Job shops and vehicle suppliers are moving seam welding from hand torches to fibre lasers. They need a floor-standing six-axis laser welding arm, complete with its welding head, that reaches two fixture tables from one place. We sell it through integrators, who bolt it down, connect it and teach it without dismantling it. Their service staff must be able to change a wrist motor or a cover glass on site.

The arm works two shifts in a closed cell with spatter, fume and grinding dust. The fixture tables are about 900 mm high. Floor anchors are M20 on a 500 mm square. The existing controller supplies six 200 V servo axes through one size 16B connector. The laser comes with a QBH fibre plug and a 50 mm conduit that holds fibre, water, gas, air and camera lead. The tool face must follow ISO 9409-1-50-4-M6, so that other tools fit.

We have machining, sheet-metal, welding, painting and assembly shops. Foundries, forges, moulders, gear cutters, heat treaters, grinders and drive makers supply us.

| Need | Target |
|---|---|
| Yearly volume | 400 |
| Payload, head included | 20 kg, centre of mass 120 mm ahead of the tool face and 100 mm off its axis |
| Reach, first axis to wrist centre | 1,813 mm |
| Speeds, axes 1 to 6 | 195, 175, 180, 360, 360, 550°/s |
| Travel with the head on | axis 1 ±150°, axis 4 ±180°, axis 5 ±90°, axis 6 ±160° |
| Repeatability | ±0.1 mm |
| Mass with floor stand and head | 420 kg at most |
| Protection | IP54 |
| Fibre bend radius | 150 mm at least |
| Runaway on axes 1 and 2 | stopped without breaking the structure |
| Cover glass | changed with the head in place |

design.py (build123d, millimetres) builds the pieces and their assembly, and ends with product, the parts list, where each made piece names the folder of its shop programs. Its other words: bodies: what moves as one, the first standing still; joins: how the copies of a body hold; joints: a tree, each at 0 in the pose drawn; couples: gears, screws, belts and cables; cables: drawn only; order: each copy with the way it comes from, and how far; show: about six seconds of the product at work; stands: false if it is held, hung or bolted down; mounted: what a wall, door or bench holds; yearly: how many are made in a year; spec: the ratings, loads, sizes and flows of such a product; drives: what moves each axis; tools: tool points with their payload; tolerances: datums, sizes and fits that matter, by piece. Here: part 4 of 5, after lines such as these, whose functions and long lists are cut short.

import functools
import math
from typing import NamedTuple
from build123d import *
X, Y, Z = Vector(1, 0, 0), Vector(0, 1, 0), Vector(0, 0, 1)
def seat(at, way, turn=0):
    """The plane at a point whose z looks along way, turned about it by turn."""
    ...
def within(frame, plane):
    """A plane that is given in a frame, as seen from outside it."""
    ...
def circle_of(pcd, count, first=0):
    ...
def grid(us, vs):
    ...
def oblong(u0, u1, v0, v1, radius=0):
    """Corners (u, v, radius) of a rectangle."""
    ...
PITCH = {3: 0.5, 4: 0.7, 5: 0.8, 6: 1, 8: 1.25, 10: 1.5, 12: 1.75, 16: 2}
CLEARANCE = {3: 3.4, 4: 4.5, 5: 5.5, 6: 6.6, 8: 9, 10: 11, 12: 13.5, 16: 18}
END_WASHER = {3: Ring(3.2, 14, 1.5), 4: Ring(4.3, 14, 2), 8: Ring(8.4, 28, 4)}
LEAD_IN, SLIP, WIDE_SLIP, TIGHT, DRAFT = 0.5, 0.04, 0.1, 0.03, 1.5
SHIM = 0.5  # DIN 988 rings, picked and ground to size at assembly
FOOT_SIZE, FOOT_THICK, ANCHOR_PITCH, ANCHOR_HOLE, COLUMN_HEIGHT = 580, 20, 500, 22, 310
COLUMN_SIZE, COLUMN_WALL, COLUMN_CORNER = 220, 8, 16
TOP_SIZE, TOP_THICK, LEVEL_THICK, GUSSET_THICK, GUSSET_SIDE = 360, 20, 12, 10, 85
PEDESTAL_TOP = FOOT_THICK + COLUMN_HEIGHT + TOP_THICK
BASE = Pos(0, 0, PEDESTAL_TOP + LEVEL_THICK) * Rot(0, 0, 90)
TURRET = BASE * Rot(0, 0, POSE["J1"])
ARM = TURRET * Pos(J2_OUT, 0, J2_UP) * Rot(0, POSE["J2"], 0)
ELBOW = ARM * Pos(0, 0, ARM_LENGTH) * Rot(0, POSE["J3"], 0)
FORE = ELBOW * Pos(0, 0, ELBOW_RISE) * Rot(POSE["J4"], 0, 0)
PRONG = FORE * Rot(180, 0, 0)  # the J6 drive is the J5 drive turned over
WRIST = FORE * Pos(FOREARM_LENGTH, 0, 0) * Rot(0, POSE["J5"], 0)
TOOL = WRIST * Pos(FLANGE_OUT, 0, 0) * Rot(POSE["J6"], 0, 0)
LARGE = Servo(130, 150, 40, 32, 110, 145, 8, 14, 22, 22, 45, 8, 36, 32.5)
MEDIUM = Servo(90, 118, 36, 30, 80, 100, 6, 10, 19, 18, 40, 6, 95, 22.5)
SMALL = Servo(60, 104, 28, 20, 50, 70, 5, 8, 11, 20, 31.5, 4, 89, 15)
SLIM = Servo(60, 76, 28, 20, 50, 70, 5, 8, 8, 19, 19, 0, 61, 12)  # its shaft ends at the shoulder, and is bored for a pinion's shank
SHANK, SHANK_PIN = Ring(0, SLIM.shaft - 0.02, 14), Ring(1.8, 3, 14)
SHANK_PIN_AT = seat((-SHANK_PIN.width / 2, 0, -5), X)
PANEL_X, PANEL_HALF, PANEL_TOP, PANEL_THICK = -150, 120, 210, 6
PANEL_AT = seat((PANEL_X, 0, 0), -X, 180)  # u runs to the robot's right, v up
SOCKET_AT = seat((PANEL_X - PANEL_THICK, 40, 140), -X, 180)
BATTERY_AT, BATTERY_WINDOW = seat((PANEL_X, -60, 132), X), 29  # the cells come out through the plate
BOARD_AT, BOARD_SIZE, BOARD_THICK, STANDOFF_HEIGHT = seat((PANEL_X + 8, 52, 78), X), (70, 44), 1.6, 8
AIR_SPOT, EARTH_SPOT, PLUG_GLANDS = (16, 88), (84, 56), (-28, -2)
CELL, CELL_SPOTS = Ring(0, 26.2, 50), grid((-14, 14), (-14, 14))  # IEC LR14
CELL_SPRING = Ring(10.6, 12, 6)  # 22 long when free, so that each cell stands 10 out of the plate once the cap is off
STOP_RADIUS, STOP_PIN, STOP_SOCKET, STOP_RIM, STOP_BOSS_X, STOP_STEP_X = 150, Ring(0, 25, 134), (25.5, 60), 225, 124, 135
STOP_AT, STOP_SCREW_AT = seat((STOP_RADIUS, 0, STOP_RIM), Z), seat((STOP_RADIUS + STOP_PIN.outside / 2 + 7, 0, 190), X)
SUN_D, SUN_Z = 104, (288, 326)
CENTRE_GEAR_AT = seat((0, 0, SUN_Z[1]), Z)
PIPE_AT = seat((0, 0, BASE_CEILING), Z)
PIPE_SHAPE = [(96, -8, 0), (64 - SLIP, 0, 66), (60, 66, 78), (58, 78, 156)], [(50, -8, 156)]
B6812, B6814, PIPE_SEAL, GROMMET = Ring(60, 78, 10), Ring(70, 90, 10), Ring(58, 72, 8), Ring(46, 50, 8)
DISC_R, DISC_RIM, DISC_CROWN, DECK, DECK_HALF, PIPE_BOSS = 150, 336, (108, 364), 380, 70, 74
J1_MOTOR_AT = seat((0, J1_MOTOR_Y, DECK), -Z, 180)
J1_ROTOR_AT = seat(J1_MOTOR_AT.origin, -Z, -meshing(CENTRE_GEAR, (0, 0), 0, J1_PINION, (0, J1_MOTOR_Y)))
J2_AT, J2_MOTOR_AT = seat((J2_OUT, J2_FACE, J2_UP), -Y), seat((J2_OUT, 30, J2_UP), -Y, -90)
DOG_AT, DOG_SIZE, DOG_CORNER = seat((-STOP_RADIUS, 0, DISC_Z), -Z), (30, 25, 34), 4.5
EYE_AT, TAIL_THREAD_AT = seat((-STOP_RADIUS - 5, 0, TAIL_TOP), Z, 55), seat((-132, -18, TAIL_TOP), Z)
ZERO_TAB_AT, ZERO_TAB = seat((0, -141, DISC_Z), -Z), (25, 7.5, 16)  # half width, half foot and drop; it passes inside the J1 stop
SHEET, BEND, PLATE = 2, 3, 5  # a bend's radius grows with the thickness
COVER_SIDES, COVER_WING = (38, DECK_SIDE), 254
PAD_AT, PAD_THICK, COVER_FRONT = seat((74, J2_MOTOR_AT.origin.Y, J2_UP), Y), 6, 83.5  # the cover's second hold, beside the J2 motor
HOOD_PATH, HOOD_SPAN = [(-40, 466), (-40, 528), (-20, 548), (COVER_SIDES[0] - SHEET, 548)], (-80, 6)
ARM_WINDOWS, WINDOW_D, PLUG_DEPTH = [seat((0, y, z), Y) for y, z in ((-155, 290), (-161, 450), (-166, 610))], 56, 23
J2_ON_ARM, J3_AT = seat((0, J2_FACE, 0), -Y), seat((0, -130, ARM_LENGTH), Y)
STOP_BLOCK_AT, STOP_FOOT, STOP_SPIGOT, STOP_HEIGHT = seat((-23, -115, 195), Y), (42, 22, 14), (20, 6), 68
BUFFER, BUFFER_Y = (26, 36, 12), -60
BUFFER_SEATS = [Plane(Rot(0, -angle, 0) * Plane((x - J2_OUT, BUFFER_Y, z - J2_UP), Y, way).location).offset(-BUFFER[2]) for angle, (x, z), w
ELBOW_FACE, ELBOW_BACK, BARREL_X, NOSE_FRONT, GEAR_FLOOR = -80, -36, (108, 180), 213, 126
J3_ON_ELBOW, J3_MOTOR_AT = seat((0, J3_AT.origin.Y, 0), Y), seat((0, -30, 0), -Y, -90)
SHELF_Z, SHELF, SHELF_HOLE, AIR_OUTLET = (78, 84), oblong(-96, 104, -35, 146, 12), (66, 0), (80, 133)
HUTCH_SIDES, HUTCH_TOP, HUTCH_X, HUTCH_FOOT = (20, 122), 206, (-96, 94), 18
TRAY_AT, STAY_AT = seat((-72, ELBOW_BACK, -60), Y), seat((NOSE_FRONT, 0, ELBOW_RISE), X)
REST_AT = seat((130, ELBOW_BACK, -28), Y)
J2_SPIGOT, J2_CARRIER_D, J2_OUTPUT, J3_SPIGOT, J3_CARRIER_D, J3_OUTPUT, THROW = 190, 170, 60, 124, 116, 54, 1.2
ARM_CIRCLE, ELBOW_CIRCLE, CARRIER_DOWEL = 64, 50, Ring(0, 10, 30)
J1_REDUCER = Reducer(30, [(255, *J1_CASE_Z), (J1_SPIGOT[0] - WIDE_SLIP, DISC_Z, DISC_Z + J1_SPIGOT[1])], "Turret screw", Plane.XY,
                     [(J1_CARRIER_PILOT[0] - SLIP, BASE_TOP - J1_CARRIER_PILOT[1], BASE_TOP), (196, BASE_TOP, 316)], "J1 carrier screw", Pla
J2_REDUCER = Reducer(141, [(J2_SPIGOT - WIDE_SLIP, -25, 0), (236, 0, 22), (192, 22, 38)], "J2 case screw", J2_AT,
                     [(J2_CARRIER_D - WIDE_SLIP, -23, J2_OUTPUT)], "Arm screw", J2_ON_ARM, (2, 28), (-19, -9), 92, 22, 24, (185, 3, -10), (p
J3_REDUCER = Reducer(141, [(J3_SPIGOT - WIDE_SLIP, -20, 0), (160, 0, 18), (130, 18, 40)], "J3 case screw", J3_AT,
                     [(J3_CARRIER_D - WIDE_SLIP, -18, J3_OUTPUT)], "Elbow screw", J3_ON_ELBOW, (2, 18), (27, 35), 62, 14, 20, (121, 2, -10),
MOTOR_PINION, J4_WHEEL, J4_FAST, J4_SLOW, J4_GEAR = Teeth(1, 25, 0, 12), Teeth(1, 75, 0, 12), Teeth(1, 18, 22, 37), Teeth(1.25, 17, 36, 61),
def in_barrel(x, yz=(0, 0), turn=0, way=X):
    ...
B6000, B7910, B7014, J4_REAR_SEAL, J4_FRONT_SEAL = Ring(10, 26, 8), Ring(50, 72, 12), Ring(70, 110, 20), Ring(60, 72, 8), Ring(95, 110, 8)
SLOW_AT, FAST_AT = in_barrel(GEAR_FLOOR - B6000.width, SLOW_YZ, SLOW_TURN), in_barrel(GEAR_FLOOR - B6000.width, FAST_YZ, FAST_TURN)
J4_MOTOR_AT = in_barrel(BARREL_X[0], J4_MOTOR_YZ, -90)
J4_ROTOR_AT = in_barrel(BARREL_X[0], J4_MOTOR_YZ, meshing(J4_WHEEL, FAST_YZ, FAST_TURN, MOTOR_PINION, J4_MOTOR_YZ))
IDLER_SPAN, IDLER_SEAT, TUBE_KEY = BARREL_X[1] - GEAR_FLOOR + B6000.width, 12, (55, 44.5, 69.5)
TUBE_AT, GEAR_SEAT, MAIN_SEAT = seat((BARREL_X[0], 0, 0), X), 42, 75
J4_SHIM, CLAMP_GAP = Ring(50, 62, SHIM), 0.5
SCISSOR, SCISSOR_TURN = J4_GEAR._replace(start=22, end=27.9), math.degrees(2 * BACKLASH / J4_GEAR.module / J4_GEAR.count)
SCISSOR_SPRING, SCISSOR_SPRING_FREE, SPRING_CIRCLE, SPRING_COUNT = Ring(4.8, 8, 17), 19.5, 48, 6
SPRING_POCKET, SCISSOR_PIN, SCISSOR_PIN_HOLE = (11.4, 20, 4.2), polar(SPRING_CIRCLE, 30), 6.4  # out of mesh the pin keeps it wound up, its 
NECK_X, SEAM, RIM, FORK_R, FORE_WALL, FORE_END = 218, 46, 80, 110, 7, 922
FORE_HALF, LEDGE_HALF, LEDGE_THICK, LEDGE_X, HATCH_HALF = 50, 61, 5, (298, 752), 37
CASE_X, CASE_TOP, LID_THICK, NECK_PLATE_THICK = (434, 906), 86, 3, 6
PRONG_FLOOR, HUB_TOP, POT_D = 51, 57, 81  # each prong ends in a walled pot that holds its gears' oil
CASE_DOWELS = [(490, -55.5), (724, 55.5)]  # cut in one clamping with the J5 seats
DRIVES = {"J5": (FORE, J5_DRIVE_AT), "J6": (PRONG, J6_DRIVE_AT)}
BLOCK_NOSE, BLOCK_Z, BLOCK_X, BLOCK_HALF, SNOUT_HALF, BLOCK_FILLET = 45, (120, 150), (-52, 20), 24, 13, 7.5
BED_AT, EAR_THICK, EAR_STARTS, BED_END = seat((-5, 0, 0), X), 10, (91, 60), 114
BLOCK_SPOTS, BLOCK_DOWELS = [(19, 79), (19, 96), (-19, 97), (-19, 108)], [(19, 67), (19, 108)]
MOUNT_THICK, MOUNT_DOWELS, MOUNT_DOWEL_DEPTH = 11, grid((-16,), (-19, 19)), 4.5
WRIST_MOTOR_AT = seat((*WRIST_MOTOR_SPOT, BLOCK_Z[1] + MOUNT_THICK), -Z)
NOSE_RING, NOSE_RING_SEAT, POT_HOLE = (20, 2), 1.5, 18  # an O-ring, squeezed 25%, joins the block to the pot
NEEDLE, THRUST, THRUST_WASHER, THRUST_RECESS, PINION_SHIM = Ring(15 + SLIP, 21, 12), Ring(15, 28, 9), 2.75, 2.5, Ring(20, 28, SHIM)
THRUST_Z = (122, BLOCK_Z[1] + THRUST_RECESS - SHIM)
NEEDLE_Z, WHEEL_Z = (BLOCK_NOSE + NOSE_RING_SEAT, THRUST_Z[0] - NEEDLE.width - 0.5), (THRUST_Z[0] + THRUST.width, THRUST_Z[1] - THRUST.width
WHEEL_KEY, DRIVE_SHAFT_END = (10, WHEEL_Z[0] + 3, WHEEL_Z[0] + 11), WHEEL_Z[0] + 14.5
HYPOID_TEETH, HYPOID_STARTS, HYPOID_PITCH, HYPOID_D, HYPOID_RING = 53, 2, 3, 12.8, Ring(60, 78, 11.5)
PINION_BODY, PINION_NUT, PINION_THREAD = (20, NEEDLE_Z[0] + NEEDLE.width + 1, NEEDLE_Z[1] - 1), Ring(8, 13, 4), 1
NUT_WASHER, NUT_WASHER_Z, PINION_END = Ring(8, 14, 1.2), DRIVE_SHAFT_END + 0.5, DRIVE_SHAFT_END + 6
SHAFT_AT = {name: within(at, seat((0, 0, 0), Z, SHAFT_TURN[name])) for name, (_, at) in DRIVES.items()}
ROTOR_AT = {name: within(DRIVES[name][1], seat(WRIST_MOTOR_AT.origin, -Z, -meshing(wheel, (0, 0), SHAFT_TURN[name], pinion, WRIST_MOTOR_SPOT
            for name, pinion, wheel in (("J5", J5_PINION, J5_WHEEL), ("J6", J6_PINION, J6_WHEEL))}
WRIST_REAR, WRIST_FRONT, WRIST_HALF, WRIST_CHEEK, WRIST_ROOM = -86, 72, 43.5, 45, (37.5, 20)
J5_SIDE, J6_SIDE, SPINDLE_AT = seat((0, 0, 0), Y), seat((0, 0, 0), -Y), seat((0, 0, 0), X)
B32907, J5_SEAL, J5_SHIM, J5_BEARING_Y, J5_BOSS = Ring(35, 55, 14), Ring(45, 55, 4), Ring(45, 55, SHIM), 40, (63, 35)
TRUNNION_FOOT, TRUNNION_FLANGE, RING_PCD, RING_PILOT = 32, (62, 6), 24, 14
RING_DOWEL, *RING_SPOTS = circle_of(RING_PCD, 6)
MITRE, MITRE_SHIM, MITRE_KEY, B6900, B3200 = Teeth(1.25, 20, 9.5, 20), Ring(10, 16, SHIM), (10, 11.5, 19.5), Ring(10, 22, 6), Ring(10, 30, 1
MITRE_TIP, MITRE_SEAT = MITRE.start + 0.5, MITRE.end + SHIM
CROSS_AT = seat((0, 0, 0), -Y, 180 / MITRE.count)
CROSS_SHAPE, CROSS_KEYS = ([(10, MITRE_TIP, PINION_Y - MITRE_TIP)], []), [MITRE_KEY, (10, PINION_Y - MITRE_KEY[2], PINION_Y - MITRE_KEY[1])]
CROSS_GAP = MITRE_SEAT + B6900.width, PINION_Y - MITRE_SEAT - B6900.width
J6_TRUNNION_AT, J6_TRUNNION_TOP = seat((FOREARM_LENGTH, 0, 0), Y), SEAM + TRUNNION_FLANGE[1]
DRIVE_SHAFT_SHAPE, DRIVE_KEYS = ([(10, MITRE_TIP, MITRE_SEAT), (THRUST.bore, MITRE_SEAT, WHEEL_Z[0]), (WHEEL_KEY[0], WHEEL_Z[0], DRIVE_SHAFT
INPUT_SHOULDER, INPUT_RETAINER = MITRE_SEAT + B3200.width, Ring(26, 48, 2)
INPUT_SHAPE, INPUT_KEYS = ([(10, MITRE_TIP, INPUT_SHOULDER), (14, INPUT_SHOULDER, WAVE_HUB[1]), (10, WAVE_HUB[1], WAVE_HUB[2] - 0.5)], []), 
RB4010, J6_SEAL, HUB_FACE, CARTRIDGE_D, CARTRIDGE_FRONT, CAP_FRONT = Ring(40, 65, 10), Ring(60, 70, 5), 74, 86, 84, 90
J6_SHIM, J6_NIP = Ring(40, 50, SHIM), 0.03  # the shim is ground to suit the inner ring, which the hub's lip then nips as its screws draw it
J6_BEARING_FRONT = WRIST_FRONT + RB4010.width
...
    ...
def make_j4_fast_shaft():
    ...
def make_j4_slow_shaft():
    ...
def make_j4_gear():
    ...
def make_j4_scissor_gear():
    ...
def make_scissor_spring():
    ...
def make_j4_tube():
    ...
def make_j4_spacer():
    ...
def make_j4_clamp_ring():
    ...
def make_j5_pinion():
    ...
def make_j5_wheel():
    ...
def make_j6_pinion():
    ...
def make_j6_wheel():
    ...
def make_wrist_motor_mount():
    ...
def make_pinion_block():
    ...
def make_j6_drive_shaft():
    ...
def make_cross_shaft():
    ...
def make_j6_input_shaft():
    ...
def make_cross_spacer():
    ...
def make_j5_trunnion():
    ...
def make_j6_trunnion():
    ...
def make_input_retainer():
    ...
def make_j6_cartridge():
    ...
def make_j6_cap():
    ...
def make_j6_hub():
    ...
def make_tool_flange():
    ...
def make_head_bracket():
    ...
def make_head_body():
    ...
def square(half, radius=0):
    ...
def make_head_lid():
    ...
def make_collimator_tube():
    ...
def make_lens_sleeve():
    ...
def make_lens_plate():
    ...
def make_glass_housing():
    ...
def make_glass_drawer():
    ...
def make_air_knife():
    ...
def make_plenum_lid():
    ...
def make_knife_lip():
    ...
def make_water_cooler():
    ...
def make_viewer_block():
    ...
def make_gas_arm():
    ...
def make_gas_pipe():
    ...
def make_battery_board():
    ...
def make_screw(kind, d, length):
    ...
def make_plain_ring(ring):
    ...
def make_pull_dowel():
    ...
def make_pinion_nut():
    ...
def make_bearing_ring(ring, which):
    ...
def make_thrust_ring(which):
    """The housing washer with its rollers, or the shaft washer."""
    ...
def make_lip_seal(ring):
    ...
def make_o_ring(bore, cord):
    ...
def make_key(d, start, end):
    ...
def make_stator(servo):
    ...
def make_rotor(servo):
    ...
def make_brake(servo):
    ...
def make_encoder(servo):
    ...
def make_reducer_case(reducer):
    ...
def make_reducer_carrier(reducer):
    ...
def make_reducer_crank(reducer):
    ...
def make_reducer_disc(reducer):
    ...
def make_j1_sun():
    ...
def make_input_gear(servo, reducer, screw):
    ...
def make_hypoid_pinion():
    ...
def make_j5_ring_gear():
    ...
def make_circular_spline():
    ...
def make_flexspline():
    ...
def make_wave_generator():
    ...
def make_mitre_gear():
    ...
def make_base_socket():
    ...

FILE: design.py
def make_base_plug():
    with BuildPart() as plug:
        pad(Plane.XY.offset(26), outline(oblong(-42, 42, -66, 19, 8)), 46, 6)
        rods([(24, 0, 16)], seat((0, -62, 49), -Y), [(u, 0) for u in PLUG_GLANDS])
    return plug.part


def make_battery_box():
    with BuildPart() as box:
        slab(Plane.XY, oblong(-32, 32, -46, 46, 8), 0, 3)
        slab(Plane.XY, square(30, 5), 3, CELL.width + CELL_SPRING.width + 3)
        holes([(CELL.outside + 0.6, 0, CELL.width + 2), (CELL_SPRING.outside - 0.06, 0, CELL.width + CELL_SPRING.width)], spots=CELL_SPOTS)
        cleared("Battery box screw", at=BATTERY_AT)
    return box.part


def make_battery_cap():
    with BuildPart() as cap:
        slab(Plane.XY, oblong(-32, 32, -43, 43, 5), -PANEL_THICK - 3, -PANEL_THICK)
        slab(Plane.XY, square(BATTERY_WINDOW - 0.5, 6), -PANEL_THICK, 0)
        cleared("Battery cap screw", at=BATTERY_AT)
    return cap.part


def make_hex_fitting(thread, reach, flats, height, bore, bore_from):
    """A stand-off or a push-in hose fitting: a male thread under a hexagon."""
    with BuildPart() as fitting:
        with BuildSketch():
            RegularPolygon(flats / 2, 6, major_radius=False)
        extrude(amount=height)
        rods([(thread, -reach, 0)])
        holes([(bore, bore_from, height)])
    return fitting.part


def make_air_fitting():
    return make_hex_fitting(12, 9, 19, 18, 6, -9)


def make_grommet():
    with BuildPart() as grommet:
        inner, outer = GROMMET.bore / 2, (GROMMET.outside - WIDE_SLIP) / 2
        spun([(inner, -GROMMET.width, 1), (outer, -GROMMET.width), (outer, 0), (outer + 3, 0), (outer + 3, 2.5, 1), (inner, 2.5, 2)])
    return grommet.part


def make_packing(ring, leads):
    """A slit rubber plug with a hole for each lead."""
    with BuildPart() as packing:
        turned(*sleeve_shape(ring))
        for d, spot in leads:
            holes([(d, 0, ring.width)], spots=[spot])
    return packing.part


def make_earth_lug():
    with BuildPart() as lug:
        slab(Plane.XY, oblong(-6, 12, -6, 6, 5), 0, 1.5)
        rods([(7, 9, 24)], seat((0, 0, 3.6), X))
        Hole(CLEARANCE[6] / 2)
    return lug.part


def make_eyebolt():
    with BuildPart() as eye:
        rods([(10, -17, 0), (25, 0, 7)])
        with Locations((0, 0, 23)):
            Torus(17.5, 5, rotation=(90, 0, 0))
    return eye.part


def make_j2_buffer():
    with BuildPart() as buffer:
        Box(*BUFFER, align=(Align.CENTER, Align.CENTER, Align.MIN))
        chamfer(buffer.edges().group_by(Axis.Z)[-1], 1)
        cleared("Buffer screw", at=BUFFER_SEATS[0])
    return buffer.part


def make_core_plug():
    with BuildPart() as plug:
        turned([(WINDOW_D - WIDE_SLIP, PLUG_DEPTH, PLUG_DEPTH + 13)])
        holes([(WINDOW_D - 4, PLUG_DEPTH, PLUG_DEPTH + 11)])
    return plug.part


def make_fibre_receiver():
    with BuildPart() as receiver:
        (foot, ring, top), (d, nose), (height, turn) = RECEIVER_Z, FIBRE_NOSE, BAYONET
        turned([(RECEIVER_THREAD, foot - 8, foot), (42, foot, ring), (38, ring, top)], [(16, foot - 8, nose), (d, nose, top)])
        contacts = within(seat((0, 0, (foot + ring) / 2), Z, 160), seat((18, 0, 0), X, 90))
        slab(contacts, oblong(-14, 14, -8, 8, 2), 0, 9)  # cover of the interlock contacts, and its screw
        rods([(5, 9, 10.5)], contacts, [(-4, 0)])
        for side in (0, 180):
            slot = oblong(d / 2 - 1, d / 2 + 3.5, -1.55, 1.55)
            slab(seat((0, 0, 0), Z, side + turn), slot, height, top, Mode.SUBTRACT)
            revolve(Pos(0, 0, height) * Rot(0, 0, side - 10) * (Plane.XZ * outline(slot)), Axis.Z, turn + 20, mode=Mode.SUBTRACT)
    return receiver.part


def make_fibre_plug():
    with BuildPart() as plug:
        r, nose, top = (FIBRE_NOSE[0] - SLIP) / 2, FIBRE_NOSE[1], RECEIVER_Z[2]
        spun([(0, nose), (r - 1, nose), (r, nose + 4), (r, top), (12, top), (12, 205), (10, 207), (10, 250), (7.5, 275), (0, 275)])
        rods([(3, -r - 3, r + 3)], seat((0, 0, BAYONET[0]), X))  # bayonet pins
        rods([(9, 160, 190)], spots=[FIBRE_PORT])  # water in and out
        rods([(12, 168, 182)], spots=[(0.62 * FIBRE_PORT[0], 0.62 * FIBRE_PORT[1])])
    return plug.part


def make_camera():
    with BuildPart() as camera:
        rods([(VIEW_BORE, -6, 0), (30, 0, 58)])
        pad(Plane.XY.offset(58), outline(square(26, 10)), 62, 8, 0)
    return camera.part


def make_beam_splitter():
    with BuildPart() as cell:
        add(make_plain_ring(SPLITTER))
        split(bisect_by=Plane.YZ.offset(SPLITTER_FLAT), keep=Keep.BOTTOM)
    return cell.part


def make_viewer_mirror():
    with BuildPart() as mirror_rod:
        rods([(VIEW_BORE - 0.1, VIEWER_REACH - 10, VIEWER_REACH + 14)])
        split(bisect_by=Plane((0, 0, VIEWER_REACH), z_dir=(0, 1, 1)))
        split(bisect_by=Plane.YZ.offset(MIRROR_FLAT), keep=Keep.BOTTOM)
    return mirror_rod.part


# ======== Where the repeated parts lie


def on(link, plane, z=0):
    return link * plane.offset(z).location


# Bearings: what is bought, its sizes, and for each copy its place, its shaft and its housing
BEARINGS = {
    "Sun bearing": ("ball bearing 6812", B6812, [(TURRET * Pos(0, 0, SUN_Z[0]), "Cable pipe-1", "J1 sun-1")]),
    "Centre gear bearing": ("ball bearing 6814 C3", B6814, [(on(TURRET, CENTRE_GEAR_AT, 28), "Centre gear-1", "Turret-1")]),
    "Idler bearing": ("ball bearing 6000 C3", B6000, [(on(ELBOW, at, z), shaft, housing) for z, housing in ((0, "Elbow housing-1"), (IDLER_SPAN, "Elbow nose-1")) for at, shaft in ((FAST_AT, "J4 fast shaft-1"), (SLOW_AT, "J4 slow shaft-1"))]),
    "J4 rear bearing": ("angular contact ball bearing 7910, sealed", B7910, [(on(FORE, TUBE_AT), "J4 tube-1", "Elbow housing-1")]),
    "J4 main bearing": ("angular contact ball bearing 7014", B7014, [(on(FORE, TUBE_AT, MAIN_SEAT), "J4 tube-1", "Elbow nose-1")]),
    "J5 bearing": ("taper roller bearing 32907", B32907, [(on(WRIST, J5_SIDE, J5_BEARING_Y), "J5 trunnion-1", "Forearm-1"), (on(WRIST, J6_SIDE, J5_BEARING_Y - B32907.width), "J6 trunnion-1", "Wrist body-1")]),
    "Cross bearing": ("BEARING 6900", B6900, [(on(WRIST, J6_SIDE, z), "Cross shaft-1", "J6 trunnion-1") for z in (MITRE_SEAT, CROSS_GAP[1])]),
    "J6 input bearing": ("double row angular contact ball bearing 3200", B3200, [(on(WRIST, SPINDLE_AT, MITRE_SEAT), "J6 input shaft-1", "Wrist body-1")]),
    "J6 main bearing": ("crossed roller bearing RB 4010, preloaded", RB4010, [(on(WRIST, SPINDLE_AT, WRIST_FRONT), "Tool flange-1", "J6 cartridge-1")]),
}
# Lip seals: sizes, and for each copy its place and its housing
SEALS = {
    "Pipe seal": (PIPE_SEAL, [(on(TURRET, seat((0, 0, DECK - 4), -Z)), "Turret-1")]),
    "J4 rear seal": (J4_REAR_SEAL, [(on(ELBOW, in_barrel(GEAR_FLOOR - 2)), "Elbow housing-1")]),
    "J4 front seal": (J4_FRONT_SEAL, [(on(ELBOW, in_barrel(NOSE_FRONT, way=-X)), "Elbow nose-1")]),
    "J5 seal": (J5_SEAL, [(on(WRIST, J5_SIDE, J5_BOSS[1]), "Forearm-1"), (on(WRIST, J6_SIDE.offset(WRIST_CHEEK).reverse()), "Wrist body-1")]),
    "J6 seal": (J6_SEAL, [(on(WRIST, SPINDLE_AT.offset(CAP_FRONT).reverse()), "J6 cap-1")]),
}
WRIST_END_SCREWS = ["Drive mitre screw", "Cross mitre screw", "Input mitre screw", "Wave generator screw", "J6 wheel screw"]
BLOCKS, J5_SHAFT, J6_SHAFT = [on(*drive) for drive in DRIVES.values()], on(FORE, SHAFT_AT["J5"]), on(PRONG, SHAFT_AT["J6"])
LARGE_MOTORS, SLIM_MOTORS = [on(TURRET, J1_MOTOR_AT), on(TURRET, J2_MOTOR_AT)], [on(block, WRIST_MOTOR_AT) for block in BLOCKS]
THRUSTS = [on(block, seat((0, 0, z), way)) for block in BLOCKS for z, way in zip(THRUST_Z, (Z, -Z))]
WRIST_KEYS = [(shaft, size) for shaft, sizes in ((J6_SHAFT, DRIVE_KEYS), (on(WRIST, CROSS_AT), CROSS_KEYS), (on(WRIST, SPINDLE_AT), INPUT_KEYS), (J5_SHAFT, [WHEEL_KEY])) for size in sizes]
WRIST_PINIONS = [on(link, ROTOR_AT[name], SLIM.shoulder) for name, (link, _) in DRIVES.items()]
WASHERED = {"Base washer": "Base bolt", "Arm washer": "Arm screw", "Elbow washer": "Elbow screw"}
J4_GEARS = on(FORE, TUBE_AT, GEAR_SEAT)
SCISSOR_SPRINGS = [on(J4_GEARS * Rot(0, 0, k * 360 / SPRING_COUNT), seat((SPRING_CIRCLE, -SCISSOR_SPRING.width / 2, SCISSOR.start), Y)) for k in range(SPRING_COUNT)]
# Dowels: for each joint, the piece that they are pressed into and their places
DOWELS = {
    "nose": ("Elbow housing-1", [on(ELBOW, in_barrel(BARREL_X[1] - 10, yz)) for yz in NOSE_DOWELS]),
    "flange": ("Tool flange-1", [on(TOOL, SPINDLE_AT, -8) * Pos(*FLANGE_DOWEL)]),
    "trunnion": ("Wrist body-1", [on(WRIST, J5_SIDE, TRUNNION_FOOT - 8) * Pos(*RING_DOWEL)]),
    "ring": ("J5 trunnion-1", [on(WRIST, J5_SIDE, HUB_TOP - 8) * Pos(*RING_DOWEL)]),
    "scissor": ("J4 gear-1", [J4_GEARS * Pos(*SCISSOR_PIN, SCISSOR.end - DOWEL.width)]),
    "fork": ("Gear case-1", [on(FORE, LEDGE_AT, LEDGE_THICK - DOWEL.width) * Pos(*spot) for spot in CASE_DOWELS]),
    **{f"{name} mount": (f"Pinion block-{k + 1}", [BLOCKS[k] * Pos(*spot, BLOCK_Z[1] + MOUNT_DOWEL_DEPTH - DOWEL.width) for spot in MOUNT_DOWELS]) for k, name in enumerate(DRIVES)},
}
GROMMETS = [on(BASE, PIPE_AT.offset(PIPE_SHAPE[1][0][1]).reverse()), ELBOW * Pos(*SHELF_HOLE, SHELF_Z[1])]
LENS_SEATS = [on(TOOL, HEAD_TOP_AT, -4), on(TOOL, HEAD_FOOT_AT, -LENS_SLEEVE.width)]
FITTINGS = [on(on(TOOL, COOLER_AT), port) for port in COOLER_PORTS] + [on(TOOL, KNIFE_PORT_AT)]
GAS_FITTING = on(on(TOOL, GAS_PIPE_AT), GAS_PORT_AT)


def each(piece, places):
    return [place * piece for place in places]


def screws(name):
    b = BOLTS[name]
    return each(make_screw(b.kind, b.d, b.length), [on(b.link, plane, b.grip + b.washer.width) * Pos(*spot) for plane in b.planes for spot in b.spots])


def hard_washers(name):
    b = BOLTS[name]
    return each(make_plain_ring(b.washer), [on(b.link, plane, b.grip) * Pos(*spot) for plane in b.planes for spot in b.spots])


def carrier_dowels(*reducers):
    places = [on(b.link, b.planes[0], -CARRIER_DOWEL.width / 2) * Pos(*spot) for r in reducers for b in [BOLTS[r.carrier_screws]] for spot in r.dowels]
    return each(make_plain_ring(CARRIER_DOWEL), places)


def washers(*names):
    washer = END_WASHER[BOLTS[names[0]].d]
    return each(make_plain_ring(washer), [on(BOLTS[n].link, plane, BOLTS[n].grip - washer.width) for n in names for plane in BOLTS[n].planes])


def rings(name, which):
    return each(make_bearing_ring(BEARINGS[name][1], which), [place for place, _, _ in BEARINGS[name][2]])


def seals(name):
    return each(make_lip_seal(SEALS[name][0]), [place for place, _ in SEALS[name][1]])


def keys(*seats):
    return each(make_key(*seats[0][1]), [shaft * Pos(0, 0, size[1]) for shaft, size in seats])


def cranks(reducer, link):
    return each(make_reducer_crank(reducer), [on(link, reducer.carrier_at) * Pos(*spot) for spot in circle_of(reducer.crank_pcd, 3)])


def discs(reducer, link):
    return each(make_reducer_disc(reducer), [on(link, reducer.carrier_at) * Pos(x, 0, z) for x, z in ((THROW, reducer.discs[0]), (-THROW, sum(reducer.discs) / 2))])


def o_ring(reducer, link):
    return on(link, reducer.case_at, reducer.o_ring[2]) * make_o_ring(*reducer.o_ring[:2])


if __name__ == "__main__":
    assembly = Compound(children=[
        Pos(0, 0, 0) * make_pedestal_foot(),  # Pedestal foot-1
        Pos(0, 0, FOOT_THICK) * make_pedestal_column(),  # Pedestal column-1
        *each(make_pedestal_gusset(), [Rot(0, 0, a) * Pos(COLUMN_SIZE / 2, y + GUSSET_THICK / 2, FOOT_THICK) * Rot(90, 0, 0) for a, y in grid(range(0, 360, 90), (-GUSSET_SIDE, GUSSET_SIDE))]),  # Pedestal gusset
        Pos(0, 0, PEDESTAL_TOP - TOP_THICK) * make_pedestal_top(),  # Pedestal top-1
        Pos(0, 0, PEDESTAL_TOP) * make_levelling_plate(),  # Levelling plate-1
        BASE * make_base(),  # Base-1
        on(BASE, PIPE_AT) * make_cable_pipe(),  # Cable pipe-1
        on(BASE, STOP_AT, -STOP_SOCKET[1]) * make_j1_stop_pin(),  # J1 stop pin-1
        on(BASE, PANEL_AT) * make_connector_plate(),  # Connector plate-1
        on(BASE, SOCKET_AT) * make_base_socket(),  # Base socket-1
        on(BASE, SOCKET_AT) * make_base_plug(),  # Base plug-1
        on(BASE, BATTERY_AT) * make_battery_box(),  # Battery box-1
        *each(make_plain_ring(CELL), [on(BASE, BATTERY_AT) * Pos(*spot) for spot in CELL_SPOTS]),  # Battery cell
        *each(make_plain_ring(CELL_SPRING), [on(BASE, BATTERY_AT, CELL.width) * Pos(*spot) for spot in CELL_SPOTS]),  # Cell spring
        on(BASE, BATTERY_AT) * make_battery_cap(),  # Battery cap-1
        on(BASE, BOARD_AT) * make_battery_board(),  # Battery board-1
        *each(make_hex_fitting(3, PANEL_THICK, 5.5, STANDOFF_HEIGHT, 3, 2), [on(BASE, BOARD_AT, -STANDOFF_HEIGHT) * Pos(*spot) for spot in BOARD_SPOTS]),  # Standoff
        on(BASE, PANEL_AT, PANEL_THICK) * Pos(*AIR_SPOT) * make_air_fitting(),  # Air inlet-1
        ELBOW * Pos(*AIR_OUTLET, SHELF_Z[1]) * make_air_fitting(),  # Air outlet-1
        *each(make_grommet(), GROMMETS),  # Grommet
        on(TURRET, PIPE_PACKING_AT) * make_packing(PIPE_PACKING, [*PIPE_POWER, *PIPE_SIGNAL, PIPE_AIR]),  # Pipe packing-1
        on(FORE, NECK_PIPE_AT) * make_neck_pipe(),  # Neck pipe-1
        on(FORE, NECK_PACKING_AT) * make_packing(NECK_PACKING, NECK_LEADS),  # Neck packing-1
        on(BASE, PANEL_AT, PANEL_THICK) * Pos(*EARTH_SPOT) * make_earth_lug(),  # Earth lug-1
        TURRET * make_reducer_case(J1_REDUCER),  # J1 reducer case-1
        BASE * make_reducer_carrier(J1_REDUCER),  # J1 reducer carrier-1
        *cranks(J1_REDUCER, BASE),  # J1 reducer crank
        *discs(J1_REDUCER, BASE),  # J1 reducer disc
        o_ring(J1_REDUCER, TURRET),  # J1 O-ring-1
        TURRET * make_j1_sun(),  # J1 sun-1
        on(TURRET, CENTRE_GEAR_AT) * make_centre_gear(),  # Centre gear-1
        on(TURRET, J1_ROTOR_AT, LARGE.shoulder) * make_j1_pinion(),  # J1 pinion-1
        TURRET * make_turret(),  # Turret-1
        on(TURRET, DOG_AT) * make_j1_stop_dog(),  # J1 stop dog-1
        on(TURRET, ZERO_TAB_AT) * make_j1_zero_tab(),  # J1 zero tab-1
        on(TURRET, EYE_AT) * make_eyebolt(),  # Eyebolt-1
        *each(make_stator(LARGE), LARGE_MOTORS),  # Shoulder stator
        *each(make_brake(LARGE), LARGE_MOTORS),  # Shoulder brake
        *each(make_encoder(LARGE), LARGE_MOTORS),  # Shoulder encoder
        *each(make_rotor(LARGE), [on(TURRET, J1_ROTOR_AT), on(TURRET, J2_MOTOR_AT)]),  # Shoulder rotor
        TURRET * make_turret_cover(),  # Turret cover-1
        on(TURRET, Plane.XZ, -COVER_SIDES[0]) * make_cover_inner_side(),  # Cover inner side-1
        on(TURRET, Plane.XZ, -COVER_SIDES[1] - SHEET) * make_cover_outer_side(),  # Cover outer side-1
        on(TURRET, PAD_AT) * make_cover_pad(),  # Cover pad-1
        TURRET * make_cable_hood(),  # Cable hood-1
        on(TURRET, Plane.YZ, HOOD_SPAN[0] - SHEET) * make_hood_side(),  # Hood side-1
        on(TURRET, Plane.XZ, -HOOD_PATH[0][0] - SHEET - 3) * make_cable_flap(),  # Cable flap-1
        on(TURRET, J2_AT) * make_reducer_case(J2_REDUCER),  # J2 reducer case-1
        on(ARM, J2_ON_ARM) * make_reducer_carrier(J2_REDUCER),  # J2 reducer carrier-1
        *cranks(J2_REDUCER, ARM),  # J2 reducer crank
        *discs(J2_REDUCER, ARM),  # J2 reducer disc

        o_ring(J2_REDUCER, TURRET),  # J2 O-ring-1
        on(TURRET, J2_MOTOR_AT) * make_input_gear(LARGE, J2_REDUCER, "J2 input screw"),  # J2 input gear-1
        ARM * make_lower_arm(),  # Lower arm-1
        *each(make_core_plug(), [on(ARM, window) for window in ARM_WINDOWS]),  # Core plug
        on(ARM, STOP_BLOCK_AT) * make_j2_stop_block(),  # J2 stop block-1
        *each(make_j2_buffer(), [on(ARM, flank) for flank in BUFFER_SEATS]),  # J2 buffer
        ARM * make_harness_duct(),  # Harness duct-1
        on(ARM, J3_AT) * make_reducer_case(J3_REDUCER),  # J3 reducer case-1
        on(ELBOW, J3_ON_ELBOW) * make_reducer_carrier(J3_REDUCER),  # J3 reducer carrier-1
        *cranks(J3_REDUCER, ELBOW),  # J3 reducer crank
        *discs(J3_REDUCER, ELBOW),  # J3 reducer disc
        o_ring(J3_REDUCER, ARM),  # J3 O-ring-1
        on(ELBOW, J3_MOTOR_AT) * make_input_gear(MEDIUM, J3_REDUCER, "J3 input screw"),  # J3 input gear-1
        on(ELBOW, J3_MOTOR_AT) * make_stator(MEDIUM),  # J3 stator-1
        on(ELBOW, J3_MOTOR_AT) * make_brake(MEDIUM),  # J3 brake-1
        on(ELBOW, J3_MOTOR_AT) * make_encoder(MEDIUM),  # J3 encoder-1
        on(ELBOW, J3_MOTOR_AT) * make_rotor(MEDIUM),  # J3 rotor-1
        ELBOW * make_elbow_housing(),  # Elbow housing-1
        ELBOW * make_elbow_nose(),  # Elbow nose-1
        on(ELBOW, in_barrel(NOSE_FRONT)) * make_seal_retainer(),  # Seal retainer-1
        ELBOW * make_elbow_shelf(),  # Elbow shelf-1
        ELBOW * make_j4_cover_left(),  # J4 cover left-1
        ELBOW * make_j4_cover_right(),  # J4 cover right-1
        on(ELBOW, Plane.YZ, HUTCH_X[0] - SHEET) * make_j4_cover_back(),  # J4 cover back-1
        on(ELBOW, TRAY_AT) * make_cable_tray(),  # Cable tray-1
        on(ELBOW, STAY_AT) * make_harness_stay(),  # Harness stay-1
        on(ELBOW, REST_AT) * make_harness_rest(),  # Harness rest-1
        on(ELBOW, J4_MOTOR_AT) * make_stator(SMALL),  # J4 stator-1
        on(ELBOW, J4_MOTOR_AT) * make_brake(SMALL),  # J4 brake-1
        on(ELBOW, J4_MOTOR_AT) * make_encoder(SMALL),  # J4 encoder-1
        on(ELBOW, J4_ROTOR_AT) * make_rotor(SMALL),  # J4 rotor-1
        on(ELBOW, J4_ROTOR_AT, SMALL.shoulder) * make_motor_pinion(),  # Motor pinion-1
        on(ELBOW, FAST_AT) * make_j4_fast_shaft(),  # J4 fast shaft-1
        on(ELBOW, SLOW_AT) * make_j4_slow_shaft(),  # J4 slow shaft-1
        *each(make_j4_wheel(), [on(ELBOW, FAST_AT, J4_FAST.start - J4_WHEEL.end), on(ELBOW, SLOW_AT, J4_SLOW.start - J4_WHEEL.end)]),  # J4 wheel
        *keys((on(ELBOW, FAST_AT), idler_key(J4_FAST)), (on(ELBOW, SLOW_AT), idler_key(J4_SLOW))),  # Idler key
        on(FORE, TUBE_AT) * make_j4_tube(),  # J4 tube-1
        *keys((on(FORE, TUBE_AT), TUBE_KEY)),  # Tube key
        J4_GEARS * make_j4_gear(),  # J4 gear-1
        J4_GEARS * Rot(0, 0, SCISSOR_TURN) * make_j4_scissor_gear(),  # J4 scissor gear-1
        *each(make_scissor_spring(), SCISSOR_SPRINGS),  # Scissor spring
        on(FORE, TUBE_AT) * make_j4_spacer(),  # J4 spacer-1
        on(FORE, TUBE_AT, B7910.width) * make_plain_ring(J4_SHIM),  # J4 shim-1
        on(FORE, TUBE_AT) * make_j4_clamp_ring(),  # J4 clamp ring-1
        FORE * make_forearm(),  # Forearm-1
        on(FORE, J5_SIDE, RIM) * make_forearm_cover(),  # Forearm cover-1
        on(FORE, LEDGE_AT, -NECK_PLATE_THICK) * make_neck_plate(),  # Neck plate-1
        PRONG * make_gear_case(),  # Gear case-1
        on(PRONG, J5_SIDE, CASE_TOP) * make_gear_case_lid(),  # Gear case lid-1
        *each(make_stator(SLIM), SLIM_MOTORS),  # Wrist stator
        *each(make_brake(SLIM), SLIM_MOTORS),  # Wrist brake
        *each(make_encoder(SLIM), SLIM_MOTORS),  # Wrist encoder
        *each(make_rotor(SLIM), [on(FORE, ROTOR_AT["J5"]), on(PRONG, ROTOR_AT["J6"])]),  # Wrist rotor
        *each(make_wrist_motor_mount(), BLOCKS),  # Wrist motor mount
        *each(make_pinion_block(), BLOCKS),  # Pinion block
        *each(make_o_ring(*NOSE_RING), [block * Pos(0, 0, BLOCK_NOSE + NOSE_RING_SEAT / 2) for block in BLOCKS]),  # Block O-ring
        *each(make_plain_ring(NEEDLE), [block * Pos(0, 0, z) for block in BLOCKS for z in NEEDLE_Z]),  # Needle bearing
        *each(make_thrust_ring("housing"), THRUSTS),  # Thrust bearing housing ring
        *each(make_thrust_ring("shaft"), THRUSTS),  # Thrust bearing shaft ring
        *each(make_plain_ring(PINION_SHIM), [block * Pos(0, 0, THRUST_Z[1]) for block in BLOCKS]),  # Pinion shim
        *each(make_plain_ring(SHANK_PIN), [on(pinion, SHANK_PIN_AT) for pinion in WRIST_PINIONS]),  # Shank pin
        WRIST_PINIONS[0] * make_j5_pinion(),  # J5 pinion-1
        J5_SHAFT * Pos(0, 0, WHEEL_Z[0]) * make_j5_wheel(),  # J5 wheel-1
        J5_SHAFT * Pos(0, 0, NUT_WASHER_Z) * make_plain_ring(NUT_WASHER),  # J5 wheel washer-1
        J5_SHAFT * Pos(0, 0, NUT_WASHER_Z + NUT_WASHER.width) * make_pinion_nut(),  # J5 wheel nut-1
        J5_SHAFT * make_hypoid_pinion(),  # J5 hypoid pinion-1
        on(WRIST, J5_SIDE) * make_j5_ring_gear(),  # J5 ring gear-1
        on(WRIST, J5_SIDE) * make_j5_trunnion(),  # J5 trunnion-1
        on(PRONG, J6_TRUNNION_AT) * make_j6_trunnion(),  # J6 trunnion-1
        *each(make_plain_ring(J5_SHIM), [on(WRIST, J5_SIDE, J5_BEARING_Y + B32907.width), on(WRIST, J6_SIDE, J5_BEARING_Y - B32907.width - SHIM)]),  # J5 shim
        WRIST * make_wrist_body(),  # Wrist body-1
        WRIST_PINIONS[1] * make_j6_pinion(),  # J6 pinion-1
        J6_SHAFT * Pos(0, 0, WHEEL_Z[0]) * make_j6_wheel(),  # J6 wheel-1
        J6_SHAFT * make_j6_drive_shaft(),  # J6 drive shaft-1
        on(WRIST, CROSS_AT) * make_cross_shaft(),  # Cross shaft-1
        on(WRIST, CROSS_AT, CROSS_GAP[0]) * make_cross_spacer(),  # Cross spacer-1
        on(WRIST, SPINDLE_AT) * make_j6_input_shaft(),  # J6 input shaft-1
        *each(make_mitre_gear(), [on(*place) for place in MITRES]),  # Mitre gear
        *each(make_plain_ring(MITRE_SHIM), [on(*place, MITRE.end) for place in MITRES]),  # Mitre shim
        *keys(*WRIST_KEYS),  # Wrist key
        on(WRIST, SPINDLE_AT, INPUT_SHOULDER) * make_input_retainer(),  # Input retainer-1
        on(WRIST, SPINDLE_AT) * make_wave_generator(),  # Wave generator-1
        on(WRIST, SPINDLE_AT) * make_circular_spline(),  # Circular spline-1
        on(TOOL, FLANGE_AT) * make_flexspline(),  # Flexspline-1
        on(WRIST, SPINDLE_AT) * make_j6_cartridge(),  # J6 cartridge-1
        on(WRIST, SPINDLE_AT) * make_j6_cap(),  # J6 cap-1
        on(TOOL, FLANGE_AT) * make_j6_hub(),  # J6 hub-1
        on(TOOL, FLANGE_AT) * make_tool_flange(),  # Tool flange-1
        on(TOOL, FLANGE_AT, J6_BEARING_FRONT) * make_plain_ring(J6_SHIM),  # J6 shim-1
        *each(make_plain_ring(DOWEL), [place for _, places in DOWELS.values() for place in places]),  # Dowel
        *each(make_pull_dowel(), [on(block, BED_AT, -DOWEL.width / 2) * Pos(*spot) for block in BLOCKS for spot in BLOCK_DOWELS]),  # Pull dowel
        *carrier_dowels(J2_REDUCER, J3_REDUCER),  # Carrier dowel
        TOOL * make_head_bracket(),  # Head bracket-1
        TOOL * make_head_body(),  # Head body-1
        on(TOOL, HEAD_LID_AT) * make_head_lid(),  # Head lid-1
        on(TOOL, HEAD_TOP_AT) * make_collimator_tube(),  # Collimator tube-1
        on(TOOL, HEAD_TOP_AT) * make_fibre_receiver(),  # Fibre receiver-1
        on(TOOL, HEAD_TOP_AT) * make_fibre_plug(),  # Fibre plug-1
        *each(make_plain_ring(LENS._replace(outside=LENS_SLEEVE.outside)), [place * Pos(0, 0, -LENS_GAP - LENS.width) for place in LENS_SEATS]),  # Lens
        *each(make_o_ring(*LENS_RING), [place * Pos(0, 0, -LENS_GAP / 2) for place in LENS_SEATS]),  # Lens O-ring
        on(TOOL, HEAD_FOOT_AT, -LENS_SLEEVE.width) * make_lens_sleeve(),  # Lens sleeve-1
        on(TOOL, HEAD_TOP_AT, -SPLITTER_SEAT) * make_beam_splitter(),  # Beam splitter-1
        on(TOOL, HEAD_FOOT_AT) * make_lens_plate(),  # Lens plate-1
        on(TOOL, GUARD_AT) * make_glass_housing(),  # Glass housing-1
        on(TOOL, GUARD_AT) * make_glass_drawer(),  # Glass drawer-1
        on(TOOL, GUARD_AT, GLASS_DEPTH) * make_plain_ring(GLASS),  # Cover glass-1
        on(TOOL, GUARD_AT, GLASS_DEPTH - GLASS_SEAL.width) * make_plain_ring(GLASS_SEAL),  # Glass seal-1
        on(TOOL, KNIFE_AT) * make_air_knife(),  # Air knife-1
        on(TOOL, LIP_AT) * make_knife_lip(),  # Knife lip-1
        on(TOOL, PLENUM_AT) * make_plenum_lid(),  # Plenum lid-1
        on(TOOL, COOLER_AT) * make_water_cooler(),  # Water cooler-1
        *each(make_hex_fitting(PORT, 3, 10, FITTING_HEIGHT, 2.5, -3), FITTINGS),  # Hose fitting
        on(TOOL, VIEWER_AT) * make_viewer_block(),  # Viewer block-1
        on(TOOL, VIEWER_AT) * make_viewer_mirror(),  # Viewer mirror-1
        on(on(TOOL, VIEWER_AT), CAMERA_AT) * make_camera(),  # Camera-1
        TOOL * make_gas_arm(),  # Gas arm-1
        on(TOOL, GAS_PIPE_AT) * make_gas_pipe(),  # Gas pipe-1
        GAS_FITTING * make_hex_fitting(GAS_PORT, GAS_FITTING_REACH, 10, FITTING_HEIGHT, 4, -GAS_FITTING_REACH),  # Gas fitting-1
        *washers("J1 pinion screw"),  # Large end washer
        *washers("J4 pinion screw"),  # Small end washer
        *washers(*WRIST_END_SCREWS),  # Wrist end washer
        *hard_washers("Base bolt"),  # Base washer
        *hard_washers("Arm screw"),  # Arm washer
        *hard_washers("Elbow screw"),  # Elbow washer
        *rings("Sun bearing", "inner"),  # Sun bearing inner
        *rings("Sun bearing", "outer"),  # Sun bearing outer
        *rings("Centre gear bearing", "inner"),  # Centre gear bearing inner
        *rings("Centre gear bearing", "outer"),  # Centre gear bearing outer
        *rings("Idler bearing", "inner"),  # Idler bearing inner
        *rings("Idler bearing", "outer"),  # Idler bearing outer
        *rings("J4 rear bearing", "inner"),  # J4 rear bearing inner
        *rings("J4 rear bearing", "outer"),  # J4 rear bearing outer
        *rings("J4 main bearing", "inner"),  # J4 main bearing inner
        *rings("J4 main bearing", "outer"),  # J4 main bearing outer
        *rings("J5 bearing", "inner"),  # J5 bearing inner
        *rings("J5 bearing", "outer"),  # J5 bearing outer
        *rings("Cross bearing", "inner"),  # Cross bearing inner
        *rings("Cross bearing", "outer"),  # Cross bearing outer
        *rings("J6 input bearing", "inner"),  # J6 input bearing inner
        *rings("J6 input bearing", "outer"),  # J6 input bearing outer
        *rings("J6 main bearing", "inner"),  # J6 main bearing inner
        *rings("J6 main bearing", "outer"),  # J6 main bearing outer
        *seals("Pipe seal"),  # Pipe seal
        *seals("J4 rear seal"),  # J4 rear seal
        *seals("J4 front seal"),  # J4 front seal
        *seals("J5 seal"),  # J5 seal
        *seals("J6 seal"),  # J6 seal
        *screws("Base bolt"),  # Base bolt
        *screws("J1 carrier screw"),  # J1 carrier screw
        *screws("Pipe screw"),  # Pipe screw
        *screws("J1 stop screw"),  # J1 stop screw
        *screws("Panel screw"),  # Panel screw
        *screws("Socket screw"),  # Socket screw
        *screws("Battery box screw"),  # Battery box screw
        *screws("Battery cap screw"),  # Battery cap screw
        *screws("Board screw"),  # Board screw
        *screws("Earth screw"),  # Earth screw
        *screws("Spare earth screw"),  # Spare earth screw
        *screws("Centre gear screw"),  # Centre gear screw
        *screws("Turret screw"),  # Turret screw
        *screws("Dog screw"),  # Dog screw
        *screws("Zero tab screw"),  # Zero tab screw
        *screws("J1 motor screw"),  # J1 motor screw
        *screws("J1 pinion screw"),  # J1 pinion screw
        *screws("J2 case screw"),  # J2 case screw
        *screws("J2 motor screw"),  # J2 motor screw
        *screws("J2 input screw"),  # J2 input screw
        *screws("Turret cover screw"),  # Turret cover screw
        *screws("Cover pad screw"),  # Cover pad screw
        *screws("Turret plug"),  # Turret plug
        *screws("J1 inlet plug"),  # J1 inlet plug
        *screws("J1 grease plug"),  # J1 grease plug
        *screws("J2 inlet plug"),  # J2 inlet plug
        *screws("Arm screw"),  # Arm screw
        *screws("J2 grease plug"),  # J2 grease plug
        *screws("Hub plug"),  # Hub plug
        *screws("Flank screw"),  # Flank screw
        *screws("J3 grease plug"),  # J3 grease plug
        *screws("J2 stop screw"),  # J2 stop screw
        *screws("Buffer screw"),  # Buffer screw
        *screws("Duct screw"),  # Duct screw
        *screws("J3 case screw"),  # J3 case screw
        *screws("Elbow screw"),  # Elbow screw
        *screws("J3 motor screw"),  # J3 motor screw
        *screws("J3 input screw"),  # J3 input screw
        *screws("J3 inlet plug"),  # J3 inlet plug
        *screws("J4 motor screw"),  # J4 motor screw
        *screws("J4 pinion screw"),  # J4 pinion screw
        *screws("Nose screw"),  # Nose screw
        *screws("Retainer screw"),  # Retainer screw
        *screws("J4 grease plug"),  # J4 grease plug
        *screws("Oil plug"),  # Oil plug
        *screws("Shelf screw"),  # Shelf screw
        *screws("Hutch screw"),  # Hutch screw
        *screws("Tray screw"),  # Tray screw
        *screws("Rest screw"),  # Rest screw
        *screws("Stay screw"),  # Stay screw
        *screws("Clamp ring screw"),  # Clamp ring screw
        *screws("Neck screw"),  # Neck screw
        *screws("Neck plate screw"),  # Neck plate screw
        *screws("Gear case screw"),  # Gear case screw
        *screws("Forearm cover screw"),  # Forearm cover screw
        *screws("Lid screw"),  # Lid screw
        *screws("J5 block screw"),  # J5 block screw
        *screws("J6 block screw"),  # J6 block screw
        *screws("J5 mount screw"),  # J5 mount screw
        *screws("J6 mount screw"),  # J6 mount screw
        *screws("J5 motor screw"),  # J5 motor screw
        *screws("J6 motor screw"),  # J6 motor screw
        *screws("J5 tie screw"),  # J5 tie screw
        *screws("J6 tie screw"),  # J6 tie screw
        *screws("J6 wheel screw"),  # J6 wheel screw
        *screws("J5 ring screw"),  # J5 ring screw
        *screws("Trunnion screw"),  # Trunnion screw
        *screws("J5 oil plug"),  # J5 oil plug
        *screws("J6 oil plug"),  # J6 oil plug
        *screws("Wrist oil plug"),  # Wrist oil plug
        *screws("Drive mitre screw"),  # Drive mitre screw
        *screws("Cross mitre screw"),  # Cross mitre screw
        *screws("Input mitre screw"),  # Input mitre screw
        *screws("Wave generator screw"),  # Wave generator screw
        *screws("Input retainer screw"),  # Input retainer screw
        *screws("Spline screw"),  # Spline screw
        *screws("Flexspline screw"),  # Flexspline screw
        *screws("Cartridge screw"),  # Cartridge screw
        *screws("Flange screw"),  # Flange screw
        *screws("Head screw"),  # Head screw
        *screws("Head lid screw"),  # Head lid screw
        *screws("Collimator screw"),  # Collimator screw
        *screws("Guard screw"),  # Guard screw
        *screws("Knife screw"),  # Knife screw
        *screws("Knife lip screw"),  # Knife lip screw
        *screws("Plenum screw"),  # Plenum screw
        *screws("Cooler screw"),  # Cooler screw
        *screws("Viewer screw"),  # Viewer screw
        *screws("Gas arm screw"),  # Gas arm screw
        *screws("Gas pipe screw"),  # Gas pipe screw
        *screws("Drawer screw"),  # Drawer screw
        *screws("Splitter screw"),  # Splitter screw
        *screws("Mirror screw"),  # Mirror screw
    ])


# ======== The product

YELLOW, GREY, BLACK, ALLOY, STEEL, DARK = "#f4cf22 paint", "#50555b paint", "black paint", "aluminium", "steel", "blackened steel"
S235, S355, DC01, A356, AL, C45, ALLOY_STEEL, GEAR_STEEL = "mild steel S235", "structural steel S355", "steel DC01", "aluminium A356", "aluminium 6061-T6", "steel C45", "alloy steel 42CrMo4", "case-hardening steel 16MnCr5"
MADE = [
    (S235, BLACK, "Pedestal foot, Pedestal column, Pedestal gusset, Pedestal top"),
    (S235, "zinc steel", "Levelling plate"),
    ("ductile iron", GREY, "Base"),  # it takes the blow of the J1 stop
    (S235, GREY, "Connector plate"),
    ("ductile iron", YELLOW, "Turret"),
    (A356, YELLOW, "Lower arm, Elbow housing, Elbow nose, Forearm, Forearm cover, Gear case, Wrist body"),
    (DC01, YELLOW, "Turret cover, Cover inner side, Cover outer side, Cable hood, Hood side, Harness duct, J4 cover left, J4 cover right, J4 cover back, Seal retainer, J1 zero tab, Harness rest"),
    (S235, YELLOW, "Cover pad"),
    (S355, YELLOW, "Cable tray, Harness stay"),
    (AL, YELLOW, "Elbow shelf, Neck plate, Gear case lid"),
    ("rubber NBR", "black rubber", "Cable flap"),
    (C45, YELLOW, "J2 stop block"),
    (ALLOY_STEEL, YELLOW, "J1 stop dog"),
    (C45, DARK, "Cable pipe, J4 spacer, J4 clamp ring, Cross spacer, J6 cartridge, J6 hub"),
    (C45, "zinc steel", "J6 cap"),
    (S355, DARK, "Input retainer, J1 stop pin"),
    ("hardened shaft steel", STEEL, "J6 drive shaft, Cross shaft"),
    ("spring steel", STEEL, "Scissor spring"),
    (ALLOY_STEEL, DARK, "J4 tube, J5 trunnion, J6 trunnion, J6 input shaft, Tool flange"),
    (GEAR_STEEL, STEEL, "Centre gear, J1 pinion, Motor pinion, J4 wheel, J4 fast shaft, J4 slow shaft, J4 gear, J4 scissor gear, J5 pinion, J5 wheel, J6 pinion, J6 wheel"),
    (AL, ALLOY, "Neck pipe, Wrist motor mount, Pinion block, Head bracket, Head body, Head lid, Collimator tube, Lens sleeve, Lens plate, Glass housing, Glass drawer, Air knife, Plenum lid, Water cooler, Viewer block, Gas arm"),
    ("copper", "copper", "Knife lip, Gas pipe"),
    ("FR4", "green plastic", "Battery board"),
]
COUNT = {"Pedestal gusset": 8, "Battery cell": 4, "Standoff": 4, "Core plug": 3, "Hose fitting": 3, "Cell spring": 4, "J2 buffer": 2, "Scissor spring": SPRING_COUNT,
         "Block O-ring": 2, "Needle bearing": 4, "Thrust bearing housing ring": 4, "Pinion shim": 2, "Lens O-ring": 2, "Pull dowel": 4,
         **{f"J{axis} reducer {part}": count for axis in (1, 2, 3) for part, count in (("crank", 3), ("disc", 2))},
         **{name: len(b.planes) * len(b.spots) for name, b in BOLTS.items()}, **{name: len(BOLTS[screw].spots) for name, screw in WASHERED.items()}}
LINKS = {"base": BASE, "turret": TURRET, "lower arm": ARM, "elbow": ELBOW, "forearm": FORE, "wrist": WRIST, "head": TOOL}


def copies(names):
    """The copies named; a name without a number stands for all of that piece."""
    return [copy for name in names.split(", ") for copy in ([name] if name[-1].isdigit() else [f"{name}-{k + 1}" for k in range(COUNT.get(name, 1))])]


def dowels(joint):
    joints = [name for name, (_, places) in DOWELS.items() for _ in places]
    return ", ".join(f"Dowel-{k + 1}" for k, name in enumerate(joints) if name == joint)


def point(link, at=(0, 0, 0)):
    return list((link * Pos(*at)).position)


def heading(link, way):
    return list((link * Pos(*way)).position - link.position)


def thread(d, start, end, male=True, pitch=0):
    return {"male": male, "d": d, "pitch": pitch or PITCH[d], "from": [0, 0, start], "to": [0, 0, end]}


def threads_for(name, at=Plane.XY):
    b = BOLTS[name]
    return [{**thread(b.d, 0, 0, False), "from": list(plane.from_local_coords((*spot, 0))), "to": list(plane.from_local_coords((*spot, -thread_depth(b))))}
            for plane in faces_of(name, at) for spot in b.spots]


def bought(name, finish, grams, material="steel", **more):
    return {"bought": name, "finish": finish, "material": material, "grams": grams, **more}


def motor_pieces(name, servo, rating, grams):
    sold = f"AC servo motor 200 V {rating} with shaft seal, 90 V spring brake and absolute encoder"
    return {f"{name} stator": bought(sold, BLACK, 0.58 * grams), f"{name} brake": bought(sold, DARK, 0.16 * grams), f"{name} encoder": bought(sold, "#c0281e plastic", 0.04 * grams),
            f"{name} rotor": bought(sold, STEEL, 0.22 * grams, threads=[thread(servo.end_screw, servo.tip, servo.tip - 2.5 * servo.end_screw, False)] if servo.end_screw else [])}


def reducer_pieces(axis, reducer, rating, grams, finish, input_gear, input_threads=()):
    case, carrier, plate, crank, gear = grams
    sold = f"two-stage cycloidal reducer {rating}, ratio {reducer.ratio}, with main bearings and lip seal"
    return {f"{axis} reducer case": bought(sold, finish, case, threads=threads_for(reducer.case_screws) * (reducer is J1_REDUCER)),
            f"{axis} reducer carrier": bought(sold, STEEL, carrier, threads=threads_for(reducer.carrier_screws, reducer.carrier_at)),
            f"{axis} reducer disc": bought(sold, STEEL, plate), f"{axis} reducer crank": bought(sold, DARK, crank),
            input_gear: bought(sold, STEEL, gear, threads=list(input_threads))}


def ring_grams(ring, density):
    return round(math.pi / 4 * (ring.outside**2 - ring.bore**2) * ring.width * density / 1000, 1)


HYPOID = f"hypoid gear pair, {HYPOID_STARTS} starts and {HYPOID_TEETH} teeth, carburised and lapped"
STRAIN_WAVE = "strain wave reducer set, size 20, ratio 50, 33 N m rated, 73 N m peak"
CONNECTOR = "modular heavy-duty connector 16B, 500 V, keyed, with locking lever: 6 poles of 40 A, 20 of 16 A, 8 of 10 A and 25 screened signal poles"
QBH = "QBH fibre connector, water cooled, and its receiver with bayonet, locking ring, dust seal and interlock contacts"
PIECES = {
    **{name: {"folder": name.lower().replace(" ", "_"), "material": material, "finish": finish} for material, finish, names in MADE for name in names.split(", ")},
    **motor_pieces("Shoulder", LARGE, "2.7 kW 12 N m", 11500),
    **motor_pieces("J3", MEDIUM, "1 kW 4 N m", 5300),
    **motor_pieces("J4", SMALL, "0.6 kW 1.9 N m", 2200),
    **motor_pieces("Wrist", SLIM, "0.4 kW 1.27 N m", 1600),
    **reducer_pieces("J1", J1_REDUCER, "980 N m, hollow", (8000, 7400, 1600, 190, 1250), BLACK, "J1 sun", threads_for("Centre gear screw")),
    **reducer_pieces("J2", J2_REDUCER, "1400 N m", (4700, 8500, 1800, 440, 300), YELLOW, "J2 input gear"),
    **reducer_pieces("J3", J3_REDUCER, "480 N m", (1700, 4000, 540, 140, 190), YELLOW, "J3 input gear"),
    "J5 hypoid pinion": bought(HYPOID, STEEL, 212, threads=[thread(PINION_NUT.bore, PINION_END, DRIVE_SHAFT_END, pitch=PINION_THREAD)]),
    "J5 ring gear": bought(HYPOID, STEEL, 430),
    "J5 wheel nut": {"bought": f"ISO4035 M{PINION_NUT.bore}x{PINION_THREAD}"},
    "J5 wheel washer": bought("support ring DIN 988 S {}x{}x{}".format(*NUT_WASHER), STEEL, ring_grams(NUT_WASHER, 7.85)),
    "Shank pin": bought("spring pin ISO 8752 3x14", DARK, ring_grams(SHANK_PIN, 7.85)),
    **{name: bought(STRAIN_WAVE, STEEL, grams) for name, grams in (("Circular spline", 105), ("Flexspline", 45), ("Wave generator", 130))},
    "Mitre gear": bought("hardened and ground mitre gear, module 1.25, 20 teeth, bore 10", STEEL, 18),
    "Needle bearing": bought("drawn cup needle roller bearing HK 1512", STEEL, 11),
    **{f"Thrust bearing {which} ring": bought("cylindrical roller thrust bearing 81102", STEEL, grams) for which, grams in (("housing", 15), ("shaft", 9))},
    **{f"{name} shim": bought("shim ring DIN 988 {}x{}x{}".format(*ring), STEEL, ring_grams(ring, 7.85)) for name, ring in (("Pinion", PINION_SHIM), ("J5", J5_SHIM), ("Mitre", MITRE_SHIM), ("J4", J4_SHIM), ("J6", J6_SHIM))},
    **{name: bought("hardened washer ISO 7092 {}x{}x{}, 300 HV".format(*BOLTS[screw].washer), DARK, ring_grams(BOLTS[screw].washer, 7.85)) for name, screw in WASHERED.items()},
    "Base socket": bought(CONNECTOR, ALLOY, 380, "aluminium"),
    "Base plug": bought(CONNECTOR, BLACK, 520, "aluminium"),
    "Battery box": bought("battery holder for four C cells, 6 V", "black plastic", 70, "ABS"),
    "Battery cap": bought("battery holder's cap, with contact strips", "#50555b plastic", 30, "ABS"),
    "Battery cell": bought("alkaline cell LR14, 1.5 V", STEEL, 68),
    "Cell spring": bought("battery contact spring 0.7 x 12, free length 22, 8 N", STEEL, 0.5),
